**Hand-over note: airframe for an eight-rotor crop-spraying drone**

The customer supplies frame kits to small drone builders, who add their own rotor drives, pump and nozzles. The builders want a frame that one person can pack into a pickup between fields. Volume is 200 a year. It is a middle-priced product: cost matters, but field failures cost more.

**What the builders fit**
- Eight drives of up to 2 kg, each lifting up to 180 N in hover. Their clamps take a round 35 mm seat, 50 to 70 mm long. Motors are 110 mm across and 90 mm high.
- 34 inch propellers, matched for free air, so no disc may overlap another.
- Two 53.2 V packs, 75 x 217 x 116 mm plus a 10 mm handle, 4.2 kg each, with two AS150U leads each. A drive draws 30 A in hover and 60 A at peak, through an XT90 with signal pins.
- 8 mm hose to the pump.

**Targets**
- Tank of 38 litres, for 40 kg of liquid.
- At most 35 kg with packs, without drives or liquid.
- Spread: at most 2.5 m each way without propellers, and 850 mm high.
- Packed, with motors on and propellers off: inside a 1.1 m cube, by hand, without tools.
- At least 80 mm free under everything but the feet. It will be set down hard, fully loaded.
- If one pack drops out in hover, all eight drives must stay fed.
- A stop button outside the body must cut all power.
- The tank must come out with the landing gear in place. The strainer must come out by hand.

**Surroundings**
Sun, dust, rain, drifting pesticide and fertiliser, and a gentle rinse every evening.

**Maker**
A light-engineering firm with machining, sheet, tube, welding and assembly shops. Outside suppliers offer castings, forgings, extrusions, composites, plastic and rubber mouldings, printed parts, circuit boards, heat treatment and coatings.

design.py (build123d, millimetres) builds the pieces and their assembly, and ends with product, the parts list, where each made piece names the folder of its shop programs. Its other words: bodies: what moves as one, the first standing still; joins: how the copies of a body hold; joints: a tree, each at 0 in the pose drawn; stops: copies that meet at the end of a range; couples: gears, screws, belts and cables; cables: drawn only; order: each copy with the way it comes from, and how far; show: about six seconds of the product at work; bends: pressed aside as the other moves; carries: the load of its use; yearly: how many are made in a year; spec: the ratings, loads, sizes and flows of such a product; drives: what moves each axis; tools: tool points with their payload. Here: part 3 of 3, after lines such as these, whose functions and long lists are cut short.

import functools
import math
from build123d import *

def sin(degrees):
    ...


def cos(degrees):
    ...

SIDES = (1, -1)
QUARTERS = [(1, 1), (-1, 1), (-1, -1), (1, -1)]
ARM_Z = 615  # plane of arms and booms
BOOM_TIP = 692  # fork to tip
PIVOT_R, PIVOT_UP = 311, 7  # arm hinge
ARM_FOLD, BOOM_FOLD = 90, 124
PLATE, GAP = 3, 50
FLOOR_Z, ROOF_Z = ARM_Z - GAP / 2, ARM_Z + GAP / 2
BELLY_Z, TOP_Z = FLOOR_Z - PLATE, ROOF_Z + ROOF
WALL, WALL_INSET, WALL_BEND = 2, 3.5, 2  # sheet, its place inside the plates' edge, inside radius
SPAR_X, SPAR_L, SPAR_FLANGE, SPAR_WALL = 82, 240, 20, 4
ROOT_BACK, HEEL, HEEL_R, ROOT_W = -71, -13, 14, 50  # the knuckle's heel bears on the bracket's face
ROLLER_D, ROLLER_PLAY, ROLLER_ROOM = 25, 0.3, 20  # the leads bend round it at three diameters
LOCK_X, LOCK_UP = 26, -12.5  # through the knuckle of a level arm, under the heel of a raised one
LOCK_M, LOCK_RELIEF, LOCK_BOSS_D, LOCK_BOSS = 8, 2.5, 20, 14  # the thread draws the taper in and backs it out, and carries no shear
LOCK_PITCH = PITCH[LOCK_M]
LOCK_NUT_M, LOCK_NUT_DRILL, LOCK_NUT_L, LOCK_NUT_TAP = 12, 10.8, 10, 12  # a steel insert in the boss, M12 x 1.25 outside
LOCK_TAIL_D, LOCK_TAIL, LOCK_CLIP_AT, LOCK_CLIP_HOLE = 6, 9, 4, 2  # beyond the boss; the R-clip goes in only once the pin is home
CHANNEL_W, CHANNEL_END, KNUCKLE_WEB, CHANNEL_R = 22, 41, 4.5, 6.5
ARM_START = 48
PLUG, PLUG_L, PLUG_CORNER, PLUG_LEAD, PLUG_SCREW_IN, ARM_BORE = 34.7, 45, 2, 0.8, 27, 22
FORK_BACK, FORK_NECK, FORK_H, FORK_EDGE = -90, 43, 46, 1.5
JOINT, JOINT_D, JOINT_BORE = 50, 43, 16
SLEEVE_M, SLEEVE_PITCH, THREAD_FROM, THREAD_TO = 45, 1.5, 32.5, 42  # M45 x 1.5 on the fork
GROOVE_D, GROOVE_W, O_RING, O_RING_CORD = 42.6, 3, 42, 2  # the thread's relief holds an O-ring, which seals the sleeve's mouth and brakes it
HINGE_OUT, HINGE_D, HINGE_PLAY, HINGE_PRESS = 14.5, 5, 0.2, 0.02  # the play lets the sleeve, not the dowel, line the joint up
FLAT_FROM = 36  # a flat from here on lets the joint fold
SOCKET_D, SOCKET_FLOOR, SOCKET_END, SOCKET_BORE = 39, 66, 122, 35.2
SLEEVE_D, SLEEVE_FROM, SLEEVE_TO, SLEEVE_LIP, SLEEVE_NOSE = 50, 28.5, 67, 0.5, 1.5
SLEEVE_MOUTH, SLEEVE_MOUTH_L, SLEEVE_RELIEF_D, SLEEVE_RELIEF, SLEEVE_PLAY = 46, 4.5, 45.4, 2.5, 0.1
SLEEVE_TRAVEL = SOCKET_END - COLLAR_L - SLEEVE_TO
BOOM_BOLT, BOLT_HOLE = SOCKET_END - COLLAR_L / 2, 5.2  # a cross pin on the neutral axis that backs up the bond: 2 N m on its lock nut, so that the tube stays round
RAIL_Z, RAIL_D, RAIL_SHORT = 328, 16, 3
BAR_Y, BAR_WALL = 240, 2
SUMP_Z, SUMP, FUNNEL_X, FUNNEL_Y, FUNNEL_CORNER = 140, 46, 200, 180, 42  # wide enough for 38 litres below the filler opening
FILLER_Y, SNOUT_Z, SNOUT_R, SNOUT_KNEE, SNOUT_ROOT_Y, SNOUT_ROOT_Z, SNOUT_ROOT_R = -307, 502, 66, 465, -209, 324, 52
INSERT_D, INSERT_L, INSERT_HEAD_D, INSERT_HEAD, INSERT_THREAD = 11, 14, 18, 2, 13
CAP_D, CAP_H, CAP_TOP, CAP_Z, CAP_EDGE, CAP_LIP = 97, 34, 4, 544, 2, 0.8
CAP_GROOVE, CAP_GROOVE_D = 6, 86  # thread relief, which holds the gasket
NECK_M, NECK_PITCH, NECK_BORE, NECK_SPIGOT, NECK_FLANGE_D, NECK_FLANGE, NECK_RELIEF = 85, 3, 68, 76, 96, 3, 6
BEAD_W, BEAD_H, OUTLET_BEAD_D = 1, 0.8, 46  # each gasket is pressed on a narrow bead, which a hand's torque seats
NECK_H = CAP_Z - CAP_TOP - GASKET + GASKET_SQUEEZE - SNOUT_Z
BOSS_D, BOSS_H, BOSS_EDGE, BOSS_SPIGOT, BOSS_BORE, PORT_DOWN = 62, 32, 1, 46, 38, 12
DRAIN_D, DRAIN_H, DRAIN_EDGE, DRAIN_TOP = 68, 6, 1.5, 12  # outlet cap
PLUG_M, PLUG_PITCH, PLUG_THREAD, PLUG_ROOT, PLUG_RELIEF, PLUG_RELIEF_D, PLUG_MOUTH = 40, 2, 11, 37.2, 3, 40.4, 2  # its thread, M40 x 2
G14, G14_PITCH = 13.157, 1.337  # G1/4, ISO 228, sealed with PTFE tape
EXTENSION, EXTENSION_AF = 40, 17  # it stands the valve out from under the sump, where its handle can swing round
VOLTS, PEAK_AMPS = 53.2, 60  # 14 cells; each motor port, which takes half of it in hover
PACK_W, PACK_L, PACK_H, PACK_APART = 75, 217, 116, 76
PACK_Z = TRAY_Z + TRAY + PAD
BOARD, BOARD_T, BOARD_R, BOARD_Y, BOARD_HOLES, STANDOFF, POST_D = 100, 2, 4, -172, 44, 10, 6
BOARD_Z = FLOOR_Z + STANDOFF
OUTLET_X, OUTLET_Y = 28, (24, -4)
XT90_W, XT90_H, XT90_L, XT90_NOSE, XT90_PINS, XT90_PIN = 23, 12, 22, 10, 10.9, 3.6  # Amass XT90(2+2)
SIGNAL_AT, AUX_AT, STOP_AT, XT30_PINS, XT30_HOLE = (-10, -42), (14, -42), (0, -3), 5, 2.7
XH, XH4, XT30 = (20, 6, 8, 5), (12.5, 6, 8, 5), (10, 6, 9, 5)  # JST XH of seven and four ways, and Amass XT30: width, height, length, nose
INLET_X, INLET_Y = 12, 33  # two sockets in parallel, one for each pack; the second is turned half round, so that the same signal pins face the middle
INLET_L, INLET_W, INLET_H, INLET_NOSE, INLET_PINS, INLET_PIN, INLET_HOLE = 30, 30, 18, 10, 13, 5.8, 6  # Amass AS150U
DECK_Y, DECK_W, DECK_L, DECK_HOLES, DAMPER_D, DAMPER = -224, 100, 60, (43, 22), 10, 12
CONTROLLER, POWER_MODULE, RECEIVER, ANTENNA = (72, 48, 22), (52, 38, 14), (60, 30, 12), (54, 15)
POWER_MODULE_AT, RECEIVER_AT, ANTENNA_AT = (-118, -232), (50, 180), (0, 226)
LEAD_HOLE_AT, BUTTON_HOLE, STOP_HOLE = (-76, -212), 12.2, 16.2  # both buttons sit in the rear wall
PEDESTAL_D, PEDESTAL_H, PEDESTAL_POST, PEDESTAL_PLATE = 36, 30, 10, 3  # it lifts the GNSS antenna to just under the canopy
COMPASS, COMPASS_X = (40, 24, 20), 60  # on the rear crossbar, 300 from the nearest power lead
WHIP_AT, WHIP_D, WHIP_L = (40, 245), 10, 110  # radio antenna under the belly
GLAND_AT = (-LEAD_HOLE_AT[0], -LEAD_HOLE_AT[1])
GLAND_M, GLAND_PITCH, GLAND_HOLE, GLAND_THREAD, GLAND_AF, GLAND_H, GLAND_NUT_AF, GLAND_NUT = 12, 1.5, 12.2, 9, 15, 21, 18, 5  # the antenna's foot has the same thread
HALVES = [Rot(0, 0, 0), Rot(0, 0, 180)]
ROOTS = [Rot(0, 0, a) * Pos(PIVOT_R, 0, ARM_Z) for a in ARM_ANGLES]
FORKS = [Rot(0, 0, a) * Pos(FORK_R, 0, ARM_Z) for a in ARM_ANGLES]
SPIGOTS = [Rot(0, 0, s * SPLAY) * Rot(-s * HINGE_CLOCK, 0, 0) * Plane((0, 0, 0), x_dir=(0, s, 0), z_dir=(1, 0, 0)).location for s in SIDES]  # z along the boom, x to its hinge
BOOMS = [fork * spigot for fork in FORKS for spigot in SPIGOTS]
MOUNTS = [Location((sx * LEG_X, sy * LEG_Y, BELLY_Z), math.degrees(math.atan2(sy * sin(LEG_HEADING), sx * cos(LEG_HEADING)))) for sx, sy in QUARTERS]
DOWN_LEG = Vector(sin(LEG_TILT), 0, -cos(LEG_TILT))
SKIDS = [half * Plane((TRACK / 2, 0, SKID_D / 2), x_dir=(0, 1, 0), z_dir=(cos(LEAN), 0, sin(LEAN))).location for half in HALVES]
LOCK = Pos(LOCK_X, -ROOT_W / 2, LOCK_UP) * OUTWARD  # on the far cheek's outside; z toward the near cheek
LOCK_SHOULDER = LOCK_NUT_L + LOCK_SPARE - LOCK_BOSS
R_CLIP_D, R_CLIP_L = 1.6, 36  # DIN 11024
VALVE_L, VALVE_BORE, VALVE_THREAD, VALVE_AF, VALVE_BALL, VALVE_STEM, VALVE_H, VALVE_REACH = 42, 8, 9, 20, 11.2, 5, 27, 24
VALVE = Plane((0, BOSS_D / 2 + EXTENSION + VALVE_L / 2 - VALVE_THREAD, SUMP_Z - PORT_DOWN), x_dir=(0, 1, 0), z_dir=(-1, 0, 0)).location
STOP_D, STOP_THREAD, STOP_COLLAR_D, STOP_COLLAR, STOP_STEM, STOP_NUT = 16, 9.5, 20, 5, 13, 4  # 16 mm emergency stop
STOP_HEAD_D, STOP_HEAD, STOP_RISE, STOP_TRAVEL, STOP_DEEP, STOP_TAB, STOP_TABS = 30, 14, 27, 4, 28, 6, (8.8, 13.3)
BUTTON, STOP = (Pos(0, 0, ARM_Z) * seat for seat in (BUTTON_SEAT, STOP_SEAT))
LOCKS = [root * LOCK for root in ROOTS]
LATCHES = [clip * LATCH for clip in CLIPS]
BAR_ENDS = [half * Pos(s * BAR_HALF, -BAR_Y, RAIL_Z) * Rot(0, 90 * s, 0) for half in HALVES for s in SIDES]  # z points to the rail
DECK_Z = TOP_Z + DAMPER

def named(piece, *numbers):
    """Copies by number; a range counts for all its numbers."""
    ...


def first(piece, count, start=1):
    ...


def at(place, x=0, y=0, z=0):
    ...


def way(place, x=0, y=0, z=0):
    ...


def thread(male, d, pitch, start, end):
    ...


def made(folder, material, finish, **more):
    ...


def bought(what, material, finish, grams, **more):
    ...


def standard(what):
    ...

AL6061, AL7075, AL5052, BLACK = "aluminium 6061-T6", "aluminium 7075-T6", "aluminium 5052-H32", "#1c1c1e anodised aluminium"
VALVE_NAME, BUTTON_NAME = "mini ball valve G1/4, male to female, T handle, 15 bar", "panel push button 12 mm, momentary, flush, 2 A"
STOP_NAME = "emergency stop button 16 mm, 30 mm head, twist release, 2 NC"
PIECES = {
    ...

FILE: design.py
    "Root bracket": made("root_bracket", AL7075, BLACK, threads=[thread(False, LOCK_NUT_M, LOCK_PITCH, at(LOCK, z=-LOCK_BOSS), at(LOCK, z=LOCK_NUT_TAP - LOCK_BOSS))]),
    "Root seal": made("root_seal", "foam", "black foam"),  # closed-cell EPDM, self-adhesive
    "Canopy": made("canopy", "ASA", "#ff7424 plastic"),
    "Canopy gasket": made("canopy_gasket", "foam", "black foam"),  # closed-cell EPDM, self-adhesive
    "Canopy bracket": made("canopy_bracket", AL5052, BLACK),
    "Root knuckle": made("root_knuckle", AL7075, BLACK),
    "Pivot pin": made("pivot_pin", "stainless steel 420", "stainless steel"),
    "Lock pin": made("lock_pin", "stainless steel 420", "blackened steel", threads=[thread(True, LOCK_M, LOCK_PITCH, (0, 0, LOCK_SHOULDER - LOCK_RELIEF), (0, 0, -LOCK_BOSS))]),
    "Lock bush": made("lock_bush", "stainless steel 420", "stainless steel"),  # greased
    "Lead roller": made("lead_roller", "acetal (POM)", "black plastic"),
    "Inner arm": made("inner_arm", AL6061, BLACK),
    "Fork": made("fork", AL7075, BLACK, threads=[thread(True, SLEEVE_M, SLEEVE_PITCH, at(place, z=THREAD_FROM), at(place, z=THREAD_TO)) for place in SPIGOTS]),
    "Boom socket": made("boom_socket", AL7075, BLACK),
    "Lock sleeve": made("lock_sleeve", AL7075, BLACK, threads=[thread(False, SLEEVE_M, SLEEVE_PITCH, (0, 0, SLEEVE_MOUTH_L), (0, 0, THREAD_TO - SLEEVE_FROM))]),
    "Boom collar": made("boom_collar", AL6061, BLACK),
    "Boom": made("boom", AL6061, BLACK),
    "Lead bung": made("lead_bung", "ASA", "black plastic"),
    "Leg mount": made("leg_mount", AL6061, BLACK),
    "Skid": made("skid", AL6061, "black paint"),  # heat treated to T6 after its rail is welded in
    "Side rail": made("side_rail", AL6061, "black paint"),
    "Crossbar": made("crossbar", AL6061, BLACK),
    "Crossbar end": made("crossbar_end", AL7075, BLACK),
    "Rail saddle": made("rail_saddle", AL6061, BLACK),
    "Tank bracket": made("tank_bracket", AL6061, BLACK),
    "Tank": made("tank", "HDPE", "#ececec plastic"),  # UV-stabilised
    "Filler neck": made("filler_neck", "HDPE", "#ececec plastic", threads=[thread(True, NECK_M, NECK_PITCH, (0, 0, NECK_FLANGE + NECK_RELIEF), (0, 0, NECK_H - BEAD_H))]),
    "Filler cap": made("filler_cap", "PP", "black plastic", threads=[thread(False, NECK_M, NECK_PITCH, (0, 0, -CAP_H), (0, 0, -CAP_TOP - CAP_GROOVE))]),
    "Cap gasket": made("cap_gasket", "rubber FKM", "black rubber"),
    "Outlet boss": made("outlet_boss", "HDPE", "#ececec plastic", threads=[thread(False, PLUG_M, PLUG_PITCH, (0, 0, PLUG_MOUTH - BOSS_H), (0, 0, PLUG_THREAD - BOSS_H))]),
    "Outlet cap": made("outlet_cap", "PP", "black plastic", threads=[thread(True, PLUG_M, PLUG_PITCH, (0, 0, PLUG_RELIEF), (0, 0, DRAIN_TOP))]),
    "Outlet gasket": made("outlet_gasket", "rubber FKM", "black rubber"),
    "Battery tray": made("battery_tray", AL5052, BLACK),
    "Battery pad": made("battery_pad", "rubber EPDM", "black rubber"),
    "Controller deck": made("controller_deck", AL6061, BLACK),
    "Power board": made("power_board", "FR4", "green"),
    **{f"{name} screw with thread lock": standard(size) for size, names in {
        "ISO7380 M3x6": ["Board", "Deck"], "ISO7380 M3x8": ["Tray", "Bracket", "Damper"], "ISO7380 M4x8": ["Plate"], "ISO7380 M5x8": ["Pivot", "Knuckle", "Fork"], "ISO7380 M5x12": ["Root"],
        "ISO7380 M5x16": ["Tank"], "ISO7380 M5x35": ["Crossbar"], "ISO4762 M4x12": ["Pinch"], "ISO4762 M4x20": ["Mount"]}.items() for name in names},
    "Leg bolt": standard("ISO7380 M4x35"),
    "Leg nut": standard("ISO10511 M4"),
    "Boom bolt": standard("ISO7380 M5x50"),
    "Boom nut": standard("ISO7040 M5"),
    "Pivot washer": bought("large washer ISO 7093 M5, 15 x 1, stainless", "stainless steel 304", "blackened steel", 1.2),
    "Hinge dowel": bought("hardened stainless dowel pin 5 m6 x 20, ISO 8734 C1", "hardened stainless steel 420, 50 HRC", "stainless steel", 3.1),
    "Canopy latch": bought("captive quarter-turn fastener, spring-ejected 5 mm stud, knurled head, snap-in sleeve for an 8 mm hole", "stainless steel 303", "blackened steel", 8),
    "Latch receptacle": bought("press-in receptacle with a knurled shank for a 5 mm quarter-turn stud, 10 mm hole", "stainless steel 303", "stainless steel", 2.2),
    "Vent membrane": bought("self-adhesive vent patch 88 x 17, ePTFE membrane on a polyester backing, IP67", "PET", "black fabric", 0.4),
    "Lock insert": bought("key-locked stainless thread insert M8 in M12 x 1.25, 10 long", "stainless steel 303", "stainless steel", 5,
                          threads=[thread(male, d, LOCK_PITCH, (0, 0, 0), (0, 0, LOCK_NUT_L)) for male, d in ((True, LOCK_NUT_M), (False, LOCK_M))]),
    "Lock handle": bought("coiled spring pin 5 x 40, ISO 8750, stainless", "stainless spring steel 301", "blackened steel", 4),
    "Lock clip": bought("R-clip 1.6 mm, for 6 to 8 mm pin, DIN11024, stainless A2", "stainless spring steel 301", "blackened steel", 1.3, flexible=True),
    "Sleeve O-ring": {"bought": f"ORING {O_RING}x{O_RING_CORD}", "material": "rubber FKM", "finish": "black rubber"},  # greased
    "Bolt guard": bought("nylon spacer M5 x 30, plain, outside 8", "PA6", "white plastic", 1),
    "Thrust washer": bought("ptfe thrust washer for a 10 mm pin, 10.5 x 20 x 2", "ptfe", "white plastic", 1),
    "Tank insert": bought("spin-weld tank boss with a blind brass insert M5, flange 18", "HDPE", "#ececec plastic", 4,
                          threads=[thread(False, 5, 0.8, (0, 0, INSERT_HEAD), (0, 0, INSERT_HEAD - INSERT_THREAD))]),
    "Vent valve": bought("snap-in two-way duckbill and umbrella vent valve for a 6 mm hole, 4 mm wall: air in at 5 mbar, pressure relief at 20 mbar", "rubber FKM", "black rubber", 1),
    "Filler screen": bought("basket strainer 64 x 40, 18 mesh", "PP", "black plastic", 18),
    "Outlet filter": bought("strainer element 28 x 27, 50 mesh", "PP", "blue plastic", 5),
    "Valve extension": bought("extension G1/4, male to female, 40 long, 15 bar", "brass", "nickel", 62,
                              threads=[thread(True, G14, G14_PITCH, (0, 0, 0), (0, 0, -VALVE_THREAD)), thread(False, G14, G14_PITCH, (0, 0, EXTENSION), (0, 0, EXTENSION - VALVE_THREAD - 2))]),
    "Outlet valve": bought(VALVE_NAME, "brass", "nickel", 62, threads=[thread(s < 0, G14, G14_PITCH, (s * VALVE_L / 2, 0, 0), (s * (VALVE_L / 2 - VALVE_THREAD), 0, 0)) for s in SIDES]),
    "Valve handle": bought(VALVE_NAME, "aluminium", "black paint", 7),
    "Hose fitting": bought("push-in fitting G1/4 for 8 mm hose, straight, 10 bar", "brass", "nickel", 23, threads=[thread(True, G14, G14_PITCH, (0, 0, 0), (0, 0, -7))]),
    "Tray spacer": bought("aluminium round spacer M3 x 2, plain, outside 6", "aluminium", "plain aluminium", 0.11),
    "Board standoff": bought("aluminium round spacer M3 x 10, threaded, outside 6", "aluminium", "#a0182a anodised aluminium", 0.6, threads=[thread(False, 3, 0.5, (0, 0, 0), (0, 0, STANDOFF))]),
    "Battery pack": bought("lithium polymer battery pack 14S, 53.2 V 16 Ah, 25 C, with handle, two AS150U leads, thermistor and a protection board whose 300 A switch has an enable loop",
                           "lithium polymer", "#2c3e66 plastic", 4200),
    "Battery strap": bought("hook-and-loop battery strap 25 x 650", "fabric", "black fabric", 18, flexible=True),
    "Arm strap": bought("hook-and-loop strap 25 x 650", "fabric", "black fabric", 18, flexible=True),
    "Power socket": bought("AS150U anti-spark upright board socket, 150 A", "PA6", "yellow plastic", 20),
    "Battery plug": bought("AS150U plug, 150 A", "PA6", "yellow plastic", 18),
    "Motor outlet": bought("XT90(2+2) right-angle board socket, 45 A, 90 A peak", "PA6", "yellow plastic", 9),
    "Motor fuse": bought("surface-mounted high-current board fuse, 70 A, 75 V DC", "PA6", "white plastic", 2),
    "Motor lead plug": bought("XT90(2+2) plug, 45 A, 90 A peak", "PA6", "yellow plastic", 8),
    "Motor socket": bought("XT90(2+2) cable socket, 45 A, 90 A peak", "PA6", "black plastic", 8),
    "Signal socket": bought("JST XH 7-way board socket", "PA6", "white plastic", 0.8),
    "Signal plug": bought("JST XH 7-way plug", "PA6", "white plastic", 0.7),
    "Stop socket": bought("JST XH 4-way board socket", "PA6", "white plastic", 0.5),
    "Stop plug": bought("JST XH 4-way plug", "PA6", "white plastic", 0.4),
    "Auxiliary socket": bought("XT30 board socket, 15 A", "PA6", "yellow plastic", 1),
    "Auxiliary plug": bought("XT30 plug, 15 A", "PA6", "yellow plastic", 1),
    "Grommet": bought("quick-fit rubber grommet with a conical lip, 20 x 15, 4 mm panel", "rubber", "black rubber", 1.8),
    "Cable clip": bought("self-adhesive releasable cable clip, opening 16 x 8.5", "PA6", "black plastic", 1.3),
    "Deck damper": bought("silicone anti-vibration mount 10 x 12 M3, two tapped inserts", "silicone", "blue rubber", 2,
                          threads=[thread(False, 3, 0.5, (0, 0, z), (0, 0, z + s * 5)) for z, s in ((0, 1), (DAMPER, -1))]),
    "Flight controller": bought("programmable agricultural flight controller, 5 V 2 W, with gyroscopes, accelerometers, barometer, 4 current inputs and 8 motor outputs", "aluminium", "black paint", 90),
    "Power module": bought("power module, 11 to 65 V in, 5 V 3 A out, with voltage sensing", "aluminium", "black paint", 42),
    "Radio receiver": bought("radio receiver 2.4 GHz with telemetry, 5 V 1 W", "ABS", "black plastic", 22),
    "GNSS antenna": bought("GNSS antenna with receiver, CAN in and out, 5 V 0.5 W", "ABS", "dark grey plastic", 45),
    "GNSS pedestal": bought("GNSS antenna pedestal, 30 high, with adhesive pads", "PA6", "black plastic", 9),
    "Compass": bought("CAN compass module with a saddle for 16 mm tube and a sealed plug, IP67, 5 V 0.1 W", "ABS", "black plastic", 20),
    "Radio antenna": bought("whip antenna 2.4 GHz with an M12 bulkhead foot and coaxial lead, IP67", "ABS", "black plastic", 18, threads=[thread(True, GLAND_M, GLAND_PITCH, (0, 0, 0), (0, 0, -GLAND_THREAD))]),
    "Cable gland": bought("nylon dome gland M12 x 1.5 for 3 to 5 mm cable, long thread, IP68", "PA6", "black plastic", 4, threads=[thread(True, GLAND_M, GLAND_PITCH, (0, 0, 0), (0, 0, -GLAND_THREAD))]),
    "Bulkhead nut": bought("nylon gland locknut M12 x 1.5", "PA6", "black plastic", 1, threads=[thread(False, GLAND_M, GLAND_PITCH, (0, 0, 0), (0, 0, GLAND_NUT))]),
    "Safety button": bought(BUTTON_NAME, "stainless steel 304", "stainless steel", 5, threads=[thread(True, 12, 0.75, (0, 0, 0), (0, 0, -12))]),
    "Safety button cap": bought(BUTTON_NAME, "stainless steel 304", "stainless steel", 0.8),
    "Safety button nut": bought(BUTTON_NAME, "nickel brass", "nickel", 1.1, threads=[thread(False, 12, 0.75, (0, 0, -WALL), (0, 0, -WALL - 3))]),
    "Emergency stop": bought(STOP_NAME, "PA6", "yellow plastic", 5, threads=[thread(True, STOP_D, 1, (0, 0, 0), (0, 0, -STOP_THREAD))]),
    "Emergency stop head": bought(STOP_NAME, "PA6", "red plastic", 6),
    "Emergency stop nut": bought(STOP_NAME, "PA6", "grey plastic", 1.5, threads=[thread(False, STOP_D, 1, (0, 0, -WALL), (0, 0, -WALL - STOP_NUT))]),
    "Emergency stop contacts": bought(STOP_NAME, "PA6", "grey plastic", 5),
}

# ---- Bodies and joints
SLEEVE_OFF = 360 * SLEEVE_TRAVEL / SLEEVE_PITCH
LOCK_OFF = 360 * (ROOT_W + LOCK_BOSS + LOCK_TAIL + 2) / LOCK_PITCH  # it leaves its thread after 8 turns, and is pulled the rest of the way
CLIP_OFF = R_CLIP_L
CAP_OFF = 360 * (CAP_H - CAP_TOP) / NECK_PITCH
PLUGGED = "press"  # a plug in its socket, held by its sprung contacts and pulled by hand
TAPED = "glue"  # double-sided foam tape
STRAPPED = "tie"  # a hook-and-loop strap
BODIES = {"frame": ["Lower plate-1"], "filler cap": ["Filler cap-1", "Cap gasket-1", "Vent valve-1"], "valve handle": ["Valve handle-1"], "button": ["Safety button cap-1"],
          "stop head": ["Emergency stop head-1"]}
JOINTS, STOPS, COUPLES, JOINS = [], [], [], []
for k, root in enumerate(ROOTS, 1):
    pair = (2 * k - 1, 2 * k)
    BODIES[f"arm {k}"] = [*[f"{piece}-{k}" for piece in ("Root knuckle", "Lock bush", "Inner arm", "Arm strap", "Knuckle screw with thread lock", "Fork")],
                          *[copy for piece in ("Fork screw with thread lock", "Hinge dowel", "Sleeve O-ring") for copy in named(piece, *pair)]]
    BODIES[f"lock pin {k}"] = [f"Lock pin-{k}", f"Lock handle-{k}"]
    BODIES[f"clip {k}"] = [f"Lock clip-{k}"]
    JOINTS += [{"name": f"arm clip {k}", "type": "slide", "on": "frame", "moves": f"clip {k}", "at": at(LOCKS[k - 1], z=-LOCK_BOSS - LOCK_CLIP_AT), "axis": way(root, x=1),
                "range": [0, CLIP_OFF], "loose": True},
               {"name": f"arm lock {k}", "type": "screw", "on": "frame", "moves": f"lock pin {k}", "at": at(root, LOCK_X, 0, LOCK_UP), "axis": way(root, y=1),
                "pitch": LOCK_PITCH, "range": [0, LOCK_OFF], "comes_out": True, "after": {f"arm clip {k}": CLIP_OFF}},
               {"name": f"arm fold {k}", "type": "hinge", "on": "frame", "moves": f"arm {k}", "at": at(root, z=PIVOT_UP), "axis": way(root, y=-1), "range": [0, ARM_FOLD],
                "after": {f"arm clip {k}": CLIP_OFF, f"arm lock {k}": LOCK_OFF}, "holds_by": [f"Lock pin-{k}", f"Lock bush-{k}"]}]
    STOPS += [{"joint": f"arm fold {k}", "at": end, "between": [f"Root knuckle-{k}", f"Root bracket-{k}"]} for end in (0, ARM_FOLD)]
    JOINS += [[f"Lock bush-{k}", f"Root knuckle-{k}", "press"], [f"Lock handle-{k}", f"Lock pin-{k}", "press"], [f"Root seal-{k}", f"Root bracket-{k}", "glue"],
              [f"Latch receptacle-{k}", f"Canopy bracket-{k}", "press"], [f"Canopy latch-{k}", "Canopy-1", "snap"]]
    JOINS += [[f"{end}-{k}", f"Inner arm-{k}", "glue"] for end in ("Root knuckle", "Fork")]  # epoxy
    JOINS.append([f"Arm strap-{k}", f"Inner arm-{k}", STRAPPED])
    JOINS.append([f"Leg mount-{k}", f"Skid-{1 if QUARTERS[k - 1][0] > 0 else 2}", "glue"])  # epoxy
    JOINS.append([f"Rail saddle-{k}", f"Side rail-{1 if BAR_ENDS[k - 1].position.X > 0 else 2}", "glue"])  # epoxy

for b, boom in enumerate(BOOMS, 1):
    k = (b + 1) // 2
    BODIES[f"boom {b}"] = [f"{piece}-{b}" for piece in ("Boom socket", "Boom collar", "Boom", "Bolt guard", "Boom bolt", "Boom nut", "Lead bung", "Motor socket")]
    BODIES[f"sleeve {b}"] = [f"Lock sleeve-{b}"]
    JOINTS += [{"name": f"boom fold {b}", "type": "hinge", "on": f"arm {k}", "moves": f"boom {b}", "at": at(boom, HINGE_OUT, 0, JOINT), "axis": way(boom, y=1), "range": [0, BOOM_FOLD],
                "after": {f"boom lock {b}.turn": SLEEVE_OFF, f"arm clip {k}": CLIP_OFF, f"arm lock {k}": LOCK_OFF, f"arm fold {k}": ARM_FOLD}, "holds_by": [f"Lock sleeve-{b}", f"Fork-{k}"]},
               {"name": f"boom lock {b}", "type": "turn-slide", "on": f"boom {b}", "moves": f"sleeve {b}", "at": at(boom, z=JOINT), "axis": way(boom, z=1),
                "range": {"turn": [0, SLEEVE_OFF], "slide": [0, SLEEVE_TRAVEL]}}]
    COUPLES.append({"follows": f"boom lock {b}.slide", "drive": f"boom lock {b}.turn", "ratio": SLEEVE_PITCH / 360, "between": [f"Lock sleeve-{b}", f"Fork-{k}"]})
    STOPS += [{"joint": f"boom lock {b}.slide", "at": end, "between": [f"Lock sleeve-{b}", f"{piece}-{b}"]} for end, piece in ((0, "Boom socket"), (SLEEVE_TRAVEL, "Boom collar"))]
    STOPS += [{"joint": f"boom fold {b}", "at": end, "between": [f"Boom socket-{b}", f"Fork-{k}"]} for end in (0, BOOM_FOLD)]
    JOINS += [[f"Boom-{b}", f"Boom socket-{b}", "glue"],  # epoxy
              [f"Hinge dowel-{b}", f"Fork-{k}", "press"],  # the closed sleeve covers both its ends
              [f"Lead bung-{b}", f"Boom-{b}", "glue"], [f"Motor socket-{b}", f"Lead bung-{b}", "glue"],  # epoxy, which also pots the socket's back
              [f"Motor fuse-{b}", f"Power board-{(b + 3) // 4}", "solder"],
              [f"Motor outlet-{b}", f"Power board-{(b + 3) // 4}", "solder"], [f"Motor lead plug-{b}", f"Motor outlet-{b}", PLUGGED]]
JOINTS += [{"name": "filler", "type": "screw", "on": "frame", "moves": "filler cap", "at": [0, FILLER_Y, CAP_Z], "axis": [0, 0, 1], "pitch": NECK_PITCH, "range": [0, CAP_OFF], "comes_out": True},
           {"name": "valve", "type": "hinge", "on": "frame", "moves": "valve handle", "at": at(VALVE), "axis": way(VALVE, z=-1), "range": [0, 90], "holds_by": ["Valve handle-1", "Outlet valve-1"]},
           {"name": "safety", "type": "slide", "on": "frame", "moves": "button", "at": at(BUTTON), "axis": way(BUTTON, z=-1), "range": [0, 1.5]},  # its own spring returns it
           {"name": "stop", "type": "slide", "on": "frame", "moves": "stop head", "at": at(STOP), "axis": way(STOP, z=-1), "range": [0, STOP_TRAVEL]}]  # it latches by itself
for k in (1, 2):
    pair = (2 * k - 1, 2 * k)
    JOINS += [[f"Side rail-{k}", f"Skid-{k}", "weld"],  # TIG
              *[[socket, f"Power board-{k}", "solder"] for socket in (f"Signal socket-{k}", f"Auxiliary socket-{k}", f"Stop socket-{k}", *named("Power socket", *pair))],
              [f"Signal plug-{k}", f"Signal socket-{k}", PLUGGED], *[[f"Battery plug-{n}", f"Power socket-{n}", PLUGGED] for n in pair], [f"Grommet-{k}", "Top plate-1", "snap"],
              *[[f"Battery strap-{k}", piece, STRAPPED] for piece in ("Battery tray-1", "Battery pack-1", "Battery pack-2")],
              *[[end, f"Crossbar-{k}", "glue"] for end in named("Crossbar end", *pair)],  # epoxy, in a jig that lines up both slots
              *[[hanger, f"Crossbar-{k}", "clamp"] for hanger in named("Tank bracket", *pair)]]
JOINS += [*[[fitting, "Tank-1", "weld"] for fitting in ("Filler neck-1", "Outlet boss-1", *first("Tank insert", 8))],  # spin welds
          *[[strip, plate, "glue"] for strip in ("End wall-1", "Rear wall-1", *first("Side wall", 2)) for plate in ("Lower plate-1", "Top plate-1")],  # silicone sealant in the seams and slots
          ["Vent membrane-1", "End wall-1", "glue"], ["Stop plug-1", "Stop socket-2", PLUGGED], ["GNSS antenna-1", "GNSS pedestal-1", TAPED], ["Compass-1", "Crossbar-2", TAPED],
          ["Vent valve-1", "Filler cap-1", "snap"], ["Filler screen-1", "Filler neck-1", "rests"],
          ["Outlet filter-1", "Outlet cap-1", "press"],  # a push fit by hand, to be pulled for cleaning; the boss's lip is what keeps it there
          ["Auxiliary plug-1", "Auxiliary socket-1", PLUGGED], ["Canopy gasket-1", "Top plate-1", "glue"], ["Battery pad-1", "Battery tray-1", "glue"],
          ["Flight controller-1", "Controller deck-1", TAPED], *[[unit, "Top plate-1", TAPED] for unit in ("Power module-1", "Radio receiver-1", "GNSS pedestal-1", *first("Cable clip", 2))]]

# ---- Order of assembly
ABOVE, BELOW = [0, 0, 1], [0, 0, -1]


def put(copies, start=None, travel=30):
    return {"put": [copies] if isinstance(copies, str) else copies, **({"from": list(start), "travel": travel} if start else {})}


def group(name, steps, start, travel):
    return [{"group": name, "steps": steps}, put("@" + name, start, travel)]


def boom_steps(b):
    out, pin, side = (way(BOOMS[b - 1], **{axis: 1}) for axis in "zyx")
    return [put(f"Sleeve O-ring-{b}", out, 30), put(f"Boom socket-{b}", out, 20), put(f"Hinge dowel-{b}", pin, 40), put(f"Lock sleeve-{b}", out, 100), put(f"Boom collar-{b}", out, 25),
            *group(f"tube {b}", [put(f"Boom-{b}"), put(f"Bolt guard-{b}", way(BOOMS[b - 1], z=-1), 55)], out, 60),
            put(f"Boom bolt-{b}", side, 55), put(f"Boom nut-{b}", way(BOOMS[b - 1], x=-1), 12), *group(f"bung {b}", [put(f"Lead bung-{b}"), put(f"Motor socket-{b}", out, 25)], out, 30)]


def arm_steps(k):
    root, pair = ROOTS[k - 1], (2 * k - 1, 2 * k)
    steps = [put(f"Root knuckle-{k}"), put(f"Lock bush-{k}", way(root, y=1), 40), put(f"Inner arm-{k}", way(root, x=1), 50), put(f"Arm strap-{k}", way(root, x=1), 90), put(f"Knuckle screw with thread lock-{k}", BELOW, 12),
             put(f"Fork-{k}", way(root, x=1), 50)]
    for b, s in zip(pair, SIDES):
        steps += [put(f"Fork screw with thread lock-{b}", way(root, y=s), 12), *boom_steps(b)]
    return [*group(f"arm {k}", steps, way(root, x=1), 70), put([*named("Thrust washer", *pair), f"Lead roller-{k}"], ABOVE, 30), put(f"Pivot pin-{k}", way(root, y=1), 55),
            put(f"Pivot washer-{k}", way(root, y=-1), 10), put(f"Pivot screw with thread lock-{k}", way(root, y=-1), 12),
            *group(f"lock {k}", [put(f"Lock pin-{k}"), put(f"Lock handle-{k}", way(root, x=1), 30)], way(root, y=1), 80), put(f"Lock clip-{k}", way(root, x=1), CLIP_OFF)]


def board_steps(k):
    """A board goes down into the empty bay, slides through the tray's gate, and is screwed from outside."""
    steps = [put(f"Power board-{k}"), put([*first("Motor outlet", 4, 4 * k - 3), *first("Motor fuse", 4, 4 * k - 3), *first("Power socket", 2, 2 * k - 1), f"Signal socket-{k}", f"Auxiliary socket-{k}", f"Stop socket-{k}"], ABOVE, 15),
             put(first("Board standoff", 4, 4 * k - 3), BELOW, 10), put(first("Board screw with thread lock", 4, 4 * k + 5), ABOVE, 20),
             put([f"Signal plug-{k}", "Auxiliary plug-1" if k == 1 else "Stop plug-1"], ABOVE, 12)]
    return [{"group": f"board {k}", "steps": steps}, {"put": [f"@board {k}"], "path": [[0, 0, 9], way(HALVES[k - 1], y=-BOARD_Y), [0, 0, 70]]}, put(first("Board screw with thread lock", 4, 4 * k - 3), BELOW, 12)]


def gear_steps(k, mounts):
    steps = [put(f"Skid-{k}"), put(f"Side rail-{k}", way(SKIDS[k - 1], y=-1), 40)]
    for m in mounts:
        mount = MOUNTS[m - 1]
        steps += [put(f"Leg mount-{m}", way(mount, *-DOWN_LEG), 40), put(f"Leg bolt-{m}", way(mount, y=1), 40), put(f"Leg nut-{m}", way(mount, y=-1), 12)]
    steps.append(put([f"Rail saddle-{n}" for n, end in enumerate(BAR_ENDS, 1) if (end.position.X > 0) == (k == 1)], way(HALVES[k - 1], x=-1), 10))
    return [*group(f"skid {k}", steps, BELOW, 30), put([screw for m in mounts for screw in first("Mount screw with thread lock", 4, 4 * m - 3)], BELOW, 24)]


TANK_STEPS = [put("Tank-1"), put("Filler neck-1", ABOVE, 10), put("Outlet boss-1", BELOW, 10)]
for k, half in enumerate(HALVES, 1):
    out = way(half, y=-1)
    TANK_STEPS += [put(first("Tank insert", 4, 4 * k - 3), out, 18), put(first("Tank bracket", 2, 2 * k - 1), out, 30), put(first("Tank screw with thread lock", 4, 4 * k - 3), out, 18),
                   put(f"Crossbar-{k}", [1, 0, 0], 460), put(f"Crossbar end-{2 * k - 1}", way(half, x=1), 30), put(f"Crossbar end-{2 * k}", way(half, x=-1), 30),
                   put(first("Pinch screw with thread lock", 2, 2 * k - 1), out, 16)]
TANK_STEPS += [put("Valve extension-1", [0, 1, 0], 14), put(["Outlet valve-1", "Valve handle-1"], [0, 1, 0], 14), put("Hose fitting-1", [0, 1, 0], 12),
               *group("drain", [put("Outlet cap-1"), put("Outlet gasket-1", ABOVE, 15), put("Outlet filter-1", ABOVE, 10)], BELOW, 45),
               put("Filler screen-1", ABOVE, 45), *group("cap", [put("Filler cap-1"), put("Cap gasket-1", BELOW, 35), put("Vent valve-1", ABOVE, 16)], ABOVE, 35)]
ROOF_STEPS = [put("Top plate-1"), put("Canopy gasket-1", ABOVE, 10),
              *[step for k, latch in enumerate(LATCHES, 1) for step in group(f"bracket {k}", [put(f"Canopy bracket-{k}"), put(f"Latch receptacle-{k}", way(latch, z=-1), 8)], ABOVE, 15)],
              put([*first("Cable clip", 2), *first("Deck damper", 4), *first("Grommet", 2)], ABOVE, 15),
              put([*first("Bracket screw with thread lock", 8), *first("Damper screw with thread lock", 4)], BELOW, 14)]
REAR_STEPS = [put("Rear wall-1"), put(["Safety button-1", "Safety button cap-1"], way(BUTTON, z=1), 28), put("Safety button nut-1", way(BUTTON, z=-1), 25),
              put(["Emergency stop-1", "Emergency stop head-1"], way(STOP, z=1), 15), put("Emergency stop nut-1", way(STOP, z=-1), 12), put("Emergency stop contacts-1", way(STOP, z=-1), 10)]
ORDER = [
    put("Lower plate-1"),
    *[step for k, root in enumerate(ROOTS, 1) for step in group(f"root {k}", [put(f"Root bracket-{k}"), put(f"Lock insert-{k}", way(root, y=-1), 14), put(f"Root seal-{k}", way(root, x=-1), 10)], ABOVE, 20)],
    put([*first("Bay spar", 2), *first("Pillar", 8), *first("Tray spacer", 6)], ABOVE, 20),
    put([*first("Root screw with thread lock", 24), *first("Plate screw with thread lock", 18)], BELOW, 14),
    put("Battery tray-1", ABOVE, 55), put(first("Tray screw with thread lock", 6), BELOW, 12), put("Battery pad-1", ABOVE, 50),
    put(["Cable gland-1", "Radio antenna-1"], BELOW, 14), put(first("Bulkhead nut", 2), ABOVE, 12),
    *group("front", [put("End wall-1"), put("Vent membrane-1", [0, 1, 0], 10)], ABOVE, 55), *group("rear", REAR_STEPS, ABOVE, 55),
    put([*first("Side wall", 2), *first("Pillar", 16, 9)], ABOVE, 55),
    *group("roof", ROOF_STEPS, ABOVE, 30), put([*first("Root screw with thread lock", 24, 25), *first("Plate screw with thread lock", 34, 19)], ABOVE, 14),
    put(["Controller deck-1", "Power module-1", "Radio receiver-1", "GNSS pedestal-1"], ABOVE, 20), put(first("Deck screw with thread lock", 4), ABOVE, 10),
    put(["Flight controller-1", "GNSS antenna-1"], ABOVE, 20),
    *board_steps(1), *board_steps(2),
    *[step for k in (1, 2, 3, 4) for step in arm_steps(k)],
    *[{"put": first("Motor lead plug", 2, 2 * k + 1), "path": [[sx * (XT90_NOSE + 1), 0, 0], [0, 0, 14], [0, 32 * sy, 0], [0, 0, 50]]} for k, (sx, sy) in enumerate(QUARTERS)],
    *gear_steps(1, (1, 4)), *gear_steps(2, (2, 3)), *group("tank", TANK_STEPS, BELOW, CAP_Z + 10),
    put(named("Crossbar screw with thread lock", 2, 3), [-1, 0, 0], 40), put(named("Crossbar screw with thread lock", 1, 4), [1, 0, 0], 40), put("Compass-1", ABOVE, 15),
    put(first("Battery pack", 2), ABOVE, 90), {"put": first("Battery strap", 2), "in_place": "threaded"},  # the straps are laid under the tray before it is screwed down, and closed here
    put(first("Battery plug", 4), ABOVE, 14),
    put("Canopy-1", ABOVE, 90),
    *[{**put(f"Canopy latch-{k}", way(latch, z=1), 14), "turn": {"at": at(latch), "axis": way(latch, z=1), "angle": 90}} for k, latch in enumerate(LATCHES, 1)],
]

# ---- Cables
# Main rail, 53.2 V (60.9 V full): each pack > its protection board's switch > two 8 AWG pairs > an AS150U on each power board; 60 A a plug in hover, 120 A at peak.
# Motor ports: board > 70 A fuse > XT90(2+2) > 12 AWG silicone pair and a throttle lead, through both hinges > socket in each boom's tip; 30 A in hover, 60 A peak.
#   The leads are threaded before their plugs are soldered on. The buyer's motor and speed controller plug in at the tip.
#   Each power lead runs in braided sleeving, which its diameter includes.
# Auxiliary rail, 53.2 V: front board, 5 A fuse > XT30 > power module. The rear board's outlet is free for a pump.
# 5 V rail, 3 A: power module > flight controller > receiver, and by CAN to the GNSS antenna and on to the compass. Receiver > coaxial lead > antenna under the belly.
# Leads of 3 to 4 mm are sheathed, with supply, return and signal cores.
# Throttle signals: flight controller > signal socket of each board > its four motor ports.
# Current signals: a shunt and amplifier on the board for each power socket > the same signal socket > flight controller, which holds a board's four drives to 135 A once a pack is lost.
# Throttle, stop and auxiliary leads are plugged in before a board slides home; their 150 mm service loops are left out
# Emergency stop, one closed contact a pack > stop socket of the rear board > signal pins 3 and 4 of an AS150U > that pack's enable loop, which both its leads carry in parallel.
#   Pressed, or with a lead pulled, it opens the packs' switches, and every rail is dead with no software in the way.
# Safety button > flight controller, which holds all motor outputs off until it is pressed, also after a stop.
RED, DARK, WHITE = "red rubber", "black rubber", "white rubber"
FEED_D, LEAD_D, SIGNAL_D = 6.3, 5, 2.4
SLACK_R, SLACK_PITCH, SLACK_FROM = 8, 90, 160  # four loose turns in each boom pay out the 31 mm that its hinge takes
ROOT_BOW = [(70, -5, 12), (57, -14, 22), (28, -9, 15), (9, -1, 1)]  # behind the bracket, aside and up: a bow in the body pays out the 28 mm that the arm's hinge takes
UNDER_ROLLER = PIVOT_UP - ROLLER_D / 2 - SIGNAL_D - LEAD_D / 2
WORLD = Pos(0, 0, 0)


def cable(d, finish, *runs):
    """runs: (body, place, points in that place's coordinates)"""
    return {"d": d, "finish": finish, "through": [[body, at(place, *p)] for body, place, points in runs for p in points]}


def motor_leads(b):
    """Plus, minus and throttle from a board to the tip of a boom."""
    k, s = (b + 1) // 2, SIDES[(b + 1) % 2]
    sx, sy = QUARTERS[k - 1]
    row = OUTLET_Y[0 if s * sx * sy < 0 else 1]
    plug_end, y, z = OUTLET_X + 2 * XT90_L - XT90_NOSE, sy * -(BOARD_Y + row), BOARD_Z + BOARD_T + XT90_H / 2
    leads = []
    apart, stacked = LEAD_D / 2 + 0.05, (LEAD_D + SIGNAL_D) / 2
    for d, finish, v, w, t, pin in ((LEAD_D, RED, 3 * apart, 0, apart, XT90_PINS / 2), (LEAD_D, DARK, apart, 0, -apart, -XT90_PINS / 2), (SIGNAL_D, WHITE, 2 * apart, stacked - 0.2, 0, 0)):
        up, low, end = s * (w - 1), UNDER_ROLLER + w, BOOM_TIP - XT90_L
        leads.append(cable(d, finish,
                           ("frame", WORLD, [(sx * x, y + sx * pin, z + w / 2) for x in (plug_end, plug_end + 12)]),
                           ("frame", ROOTS[k - 1], [*[(ROOT_BACK - back, s * v + sx * sy * aside, low + rise) for back, aside, rise in ROOT_BOW], *[(x, s * v, low) for x in (ROOT_BACK, ROOT_BACK / 2, HEEL)]]),
                           (f"arm {k}", ROOTS[k - 1], [(0, s * v, low), (LOCK_X / 2, s * v, (low + w) / 2), *[(x, s * v, w) for x in (LOCK_X, CHANNEL_END, ARM_START + 10, ARM_START + PLUG_L)]]),
                           (f"arm {k}", FORKS[k - 1], [(x, s * v, w) for x in (FORK_BACK - PLUG_L, -50, -16)]),
                           (f"arm {k}", BOOMS[b - 1], [(t, up, 16), (t, up, FLAT_FROM)]),
                           (f"boom {b}", BOOMS[b - 1], [(t, up, SOCKET_FLOOR), (t, up + s * (SLACK_R + 1), BOOM_BOLT),
                                                        *[(t + SLACK_R * sin(90 * n), up + s * SLACK_R * cos(90 * n), SLACK_FROM + n * SLACK_PITCH / 4) for n in range(17)],
                                                        (pin, 0, end - 40), (pin, 0, end - 10), (pin, 0, end)])))
    return leads


def in_frame(d, finish, points, place=WORLD):
    return cable(d, finish, ("frame", place, points))


CABLES = [lead for b in range(1, 9) for lead in motor_leads(b)]
PAD_Z = BOARD_Z + BOARD_T
PLUG_Z, FEED_Z, LANE_Z = PAD_Z + 2 * INLET_L - INLET_NOSE, PACK_Z + PACK_H - 14, TOP_Z + 6
for s in SIDES:
    y, gland = BOARD_Y + INLET_Y + s * INLET_PINS / 2, PACK_APART / 2 - 15 - s * 7
    bend = -PACK_L / 2 - y
    feed = [(INLET_X, y, PLUG_Z), *[(INLET_X + (gland - INLET_X) * (1 - cos(a)), y + bend * (1 - cos(a)), FEED_Z - bend * (1 - sin(a))) for a in range(0, 91, 30)]]
    CABLES += [in_frame(FEED_D, RED if s * sx * sy > 0 else DARK, [(sx * x, sy * y, z) for x, y, z in feed]) for sx, sy in QUARTERS]
HOLE_X, HOLE_Y = LEAD_HOLE_AT
PORT_X, PORT_Z = CONTROLLER[0] / 2 - 2, DECK_Z + PLATE + CONTROLLER[2] / 2
SIGNAL_TOP, AUX_TOP = (PAD_Z + 2 * size[2] - size[3] for size in (XH, XT30))
SIGNAL_XY, AUX_XY = ((x, BOARD_Y + y) for x, y in (SIGNAL_AT, AUX_AT))


def to_controller(dx, dy, port):
    """Up through the lead hole into a socket on the controller's left."""
    return [(HOLE_X + dx, HOLE_Y + dy, ROOF_Z - 4), (HOLE_X + dx, HOLE_Y + dy, TOP_Z + 8), (-PORT_X - 22, DECK_Y + port, PORT_Z), (-PORT_X, DECK_Y + port, PORT_Z)]


def along_bay(x, port):
    """From the rear, along the right of the battery bay, into a socket on the controller's right."""
    return [*[(x, y, LANE_Z) for y in (110, 60, -60, -110)], (x + 6, -160, TOP_Z + 8), (x + 4, -205, TOP_Z + 14), (PORT_X + 25, DECK_Y + port, PORT_Z), (PORT_X, DECK_Y + port, PORT_Z)]


MODULE_X, MODULE_Y = POWER_MODULE_AT
MODULE_Z = TOP_Z + POWER_MODULE[2] / 2
(GLAND_X, GLAND_Y), (WHIP_X, WHIP_Y) = GLAND_AT, WHIP_AT
GNSS_X, GNSS_Y, GNSS_Z = ANTENNA[0] / 2, ANTENNA_AT[1], TOP_Z + PEDESTAL_H + 4
LOOP_Y, LOOP_TOP = -BOARD_Y - STOP_AT[1], PAD_Z + 2 * XH4[2] - XH4[3]
STOP_TAB_Z = -STOP_DEEP - STOP_TAB
CABLES += [
    in_frame(3, WHITE, [(*SIGNAL_XY, SIGNAL_TOP), (SIGNAL_XY[0] - 12, SIGNAL_XY[1], SIGNAL_TOP + 11), (HOLE_X + 18, HOLE_Y - 2, SIGNAL_TOP + 11), *to_controller(3, -4, -6)]),
    in_frame(3, WHITE, [(-SIGNAL_XY[0], -SIGNAL_XY[1], SIGNAL_TOP), (-4, 222, SIGNAL_TOP + 14), (-50, 210, ARM_Z + 16), (-80, 160, ARM_Z + 16), (-SPAR_X - 14, 115, ARM_Z + 12),
                        (-SPAR_X - 14, 0, ARM_Z + 12), (-SPAR_X - 14, -115, ARM_Z + 12), (HOLE_X - 2, -170, ARM_Z + 10), (HOLE_X, HOLE_Y + 18, ARM_Z + 10), *to_controller(4, 0, 2)]),
    *[in_frame(1.5, DARK, [at(BUTTON, s * 2.5, 0, -23), at(BUTTON, s * 2.5, 0, -33), (GLAND_X + 4, GLAND_Y + 12 - s, ARM_Z + 4), (GLAND_X + 4, GLAND_Y - s, ROOF_Z - 4), (GLAND_X + 4, GLAND_Y - s, TOP_Z + 4),
                           (GLAND_X + 18 + s, GLAND_Y - 12, TOP_Z + 11), (104 + s, 170, LANE_Z), *along_bay(96.5 + s, -14 - s)]) for s in SIDES],
    *[in_frame(1.5, DARK, [at(STOP, sx * STOP_TABS[0] / 2, sy * STOP_TABS[1] / 2, STOP_TAB_Z), at(STOP, sx * STOP_TABS[0] / 2, sy * STOP_TABS[1] / 2, STOP_TAB_Z - 8),
                           (-60, 205 - 2 * sx, ARM_Z + 6 + sy), (-25, LOOP_Y + 2 - sx, LOOP_TOP + 16 + sy), (2.5 * sx + 1.25 * sy, LOOP_Y, LOOP_TOP + 9), (2.5 * sx + 1.25 * sy, LOOP_Y, LOOP_TOP)])
      for sx, sy in QUARTERS],
    *[in_frame(2, finish, [(AUX_XY[0] + s * 2.5, AUX_XY[1], AUX_TOP), (AUX_XY[0] - 10, AUX_XY[1] + 5 + s * 1.2, AUX_TOP + 14), (HOLE_X + 16, HOLE_Y + 6 + s * 1.2, AUX_TOP + 12),
                           (HOLE_X - 3, HOLE_Y + s * 1.2, ROOF_Z - 4), (HOLE_X - 3, HOLE_Y + s * 1.2, TOP_Z + 6), (HOLE_X - 12, HOLE_Y + 12 + s * 1.2, MODULE_Z + 9),
                           (MODULE_X + 12 - s * 2, HOLE_Y + 14 + s * 1.2, MODULE_Z + 3), (MODULE_X + 6 - s * 2.5, MODULE_Y + POWER_MODULE[1] / 2, MODULE_Z)]) for finish, s in zip((RED, DARK), SIDES)],
    in_frame(3, DARK, [(MODULE_X + POWER_MODULE[0] / 2, DECK_Y - 14, MODULE_Z), (-PORT_X - 22, DECK_Y - 14, PORT_Z), (-PORT_X, DECK_Y - 14, PORT_Z)]),
    *[in_frame(1.5, finish, [(RECEIVER_AT[0] + RECEIVER[0] / 2, RECEIVER_AT[1] - 8 + n, LANE_Z), (88 + n, 155, LANE_Z), *along_bay(86 + n, 6 - n)]) for finish, n in ((RED, -1.5), (DARK, 0), (WHITE, 1.5))],
    in_frame(3.5, DARK, [(GNSS_X - 1, GNSS_Y - 7, GNSS_Z), (55, GNSS_Y - 14, GNSS_Z - 6), (88, 190, TOP_Z + 16), (97, 160, LANE_Z), *along_bay(92, -6)]),
    in_frame(4, DARK, [(GNSS_X, GNSS_Y, GNSS_Z), (55, GNSS_Y - 3, GNSS_Z - 2), (GLAND_X - 4, GLAND_Y + 2, TOP_Z + 17), *[(GLAND_X, GLAND_Y, z) for z in (TOP_Z, ARM_Z, BELLY_Z, BELLY_Z - GLAND_H - 15)],
                       (GLAND_X - 6, BAR_Y - 4, 480), (COMPASS_X, BAR_Y, RAIL_Z + COMPASS[2] + 40), (COMPASS_X, BAR_Y, RAIL_Z + COMPASS[2])]),
    in_frame(2, DARK, [(RECEIVER_AT[0] + 10, RECEIVER_AT[1] + RECEIVER[1] / 2, LANE_Z), (GLAND_X - 14, GLAND_Y - 9, LANE_Z + 3), (GLAND_X - 5, GLAND_Y - 1, LANE_Z), (GLAND_X - 4, GLAND_Y, ROOF_Z - 4),
                       (GLAND_X - 16, GLAND_Y + 16, ARM_Z + 4), (WHIP_X + 2, WHIP_Y - 3, ARM_Z - 4), (WHIP_X, WHIP_Y, BELLY_Z + GLAND_THREAD)]),
]


def fold(arms):
    """Clips and pins out, arms up, pins back in under the heels, sleeves off, booms down."""
    booms = [b for k in arms for b in (2 * k - 1, 2 * k)]
    moves = [("arm clip {}", arms, CLIP_OFF, 0.2), ("arm lock {}", arms, LOCK_OFF, 0.3), ("arm fold {}", arms, ARM_FOLD, 0.9), ("arm lock {}", arms, 0, 0.3), ("arm clip {}", arms, 0, 0.2),
             ("boom lock {}.turn", booms, SLEEVE_OFF, 0.3), ("boom fold {}", booms, BOOM_FOLD, 0.9)]
    return [{"move": {joint.format(k): to for k in numbers}, "seconds": seconds} for joint, numbers, to, seconds in moves]


TANK_LOAD, ROTOR_LIFT = 40, 180  # kg of liquid; N at each boom's tip
product = {
    "name": "Eight-rotor agricultural spraying drone airframe with folding forked arms",
    "yearly": 200,
    "pieces": PIECES,
    "bodies": BODIES,
    "joins": JOINS,
    "joints": JOINTS,
    "stops": STOPS,
    "couples": COUPLES,
    "bends": [[f"Lock clip-{k}", f"Lock pin-{k}"] for k in range(1, 5)],
    "cables": CABLES,
    "order": ORDER,
    "drives": [],  # a bare airframe: rotor drives and pump are the buyer's
    "tools": [{"on": "Tank-1", "at": [0, 0, SUMP_Z], "payload_kg": TANK_LOAD}],
    "carries": [{"on": ["Tank-1"], "newtons": 10 * TANK_LOAD}],
    "show": [{"move": {"filler": CAP_OFF}, "seconds": 0.5}, {"move": {"filler": 0, "valve": 90}, "seconds": 0.5}, *fold((1, 3)), *fold((2, 4))],
    "spec": {"size": [2214, 2214, 735], "grams": 30000,
             "volts": VOLTS, "use": "outdoor",
             "loads": [{"on": f"Boom-{b}", "newtons": ROTOR_LIFT, "way": [0, 0, 1], "at": at(BOOMS[b - 1], z=BOOM_TIP - 30)} for b in (1, 2)],
             "flows": [{"of": "water", "bar": 0.05, "in": [0, FILLER_Y, SNOUT_Z], "out": at(VALVE, VALVE_L / 2 + 15), "open": {"valve": 0}, "shut": {"valve": 90}, "bore": 6}]},
}
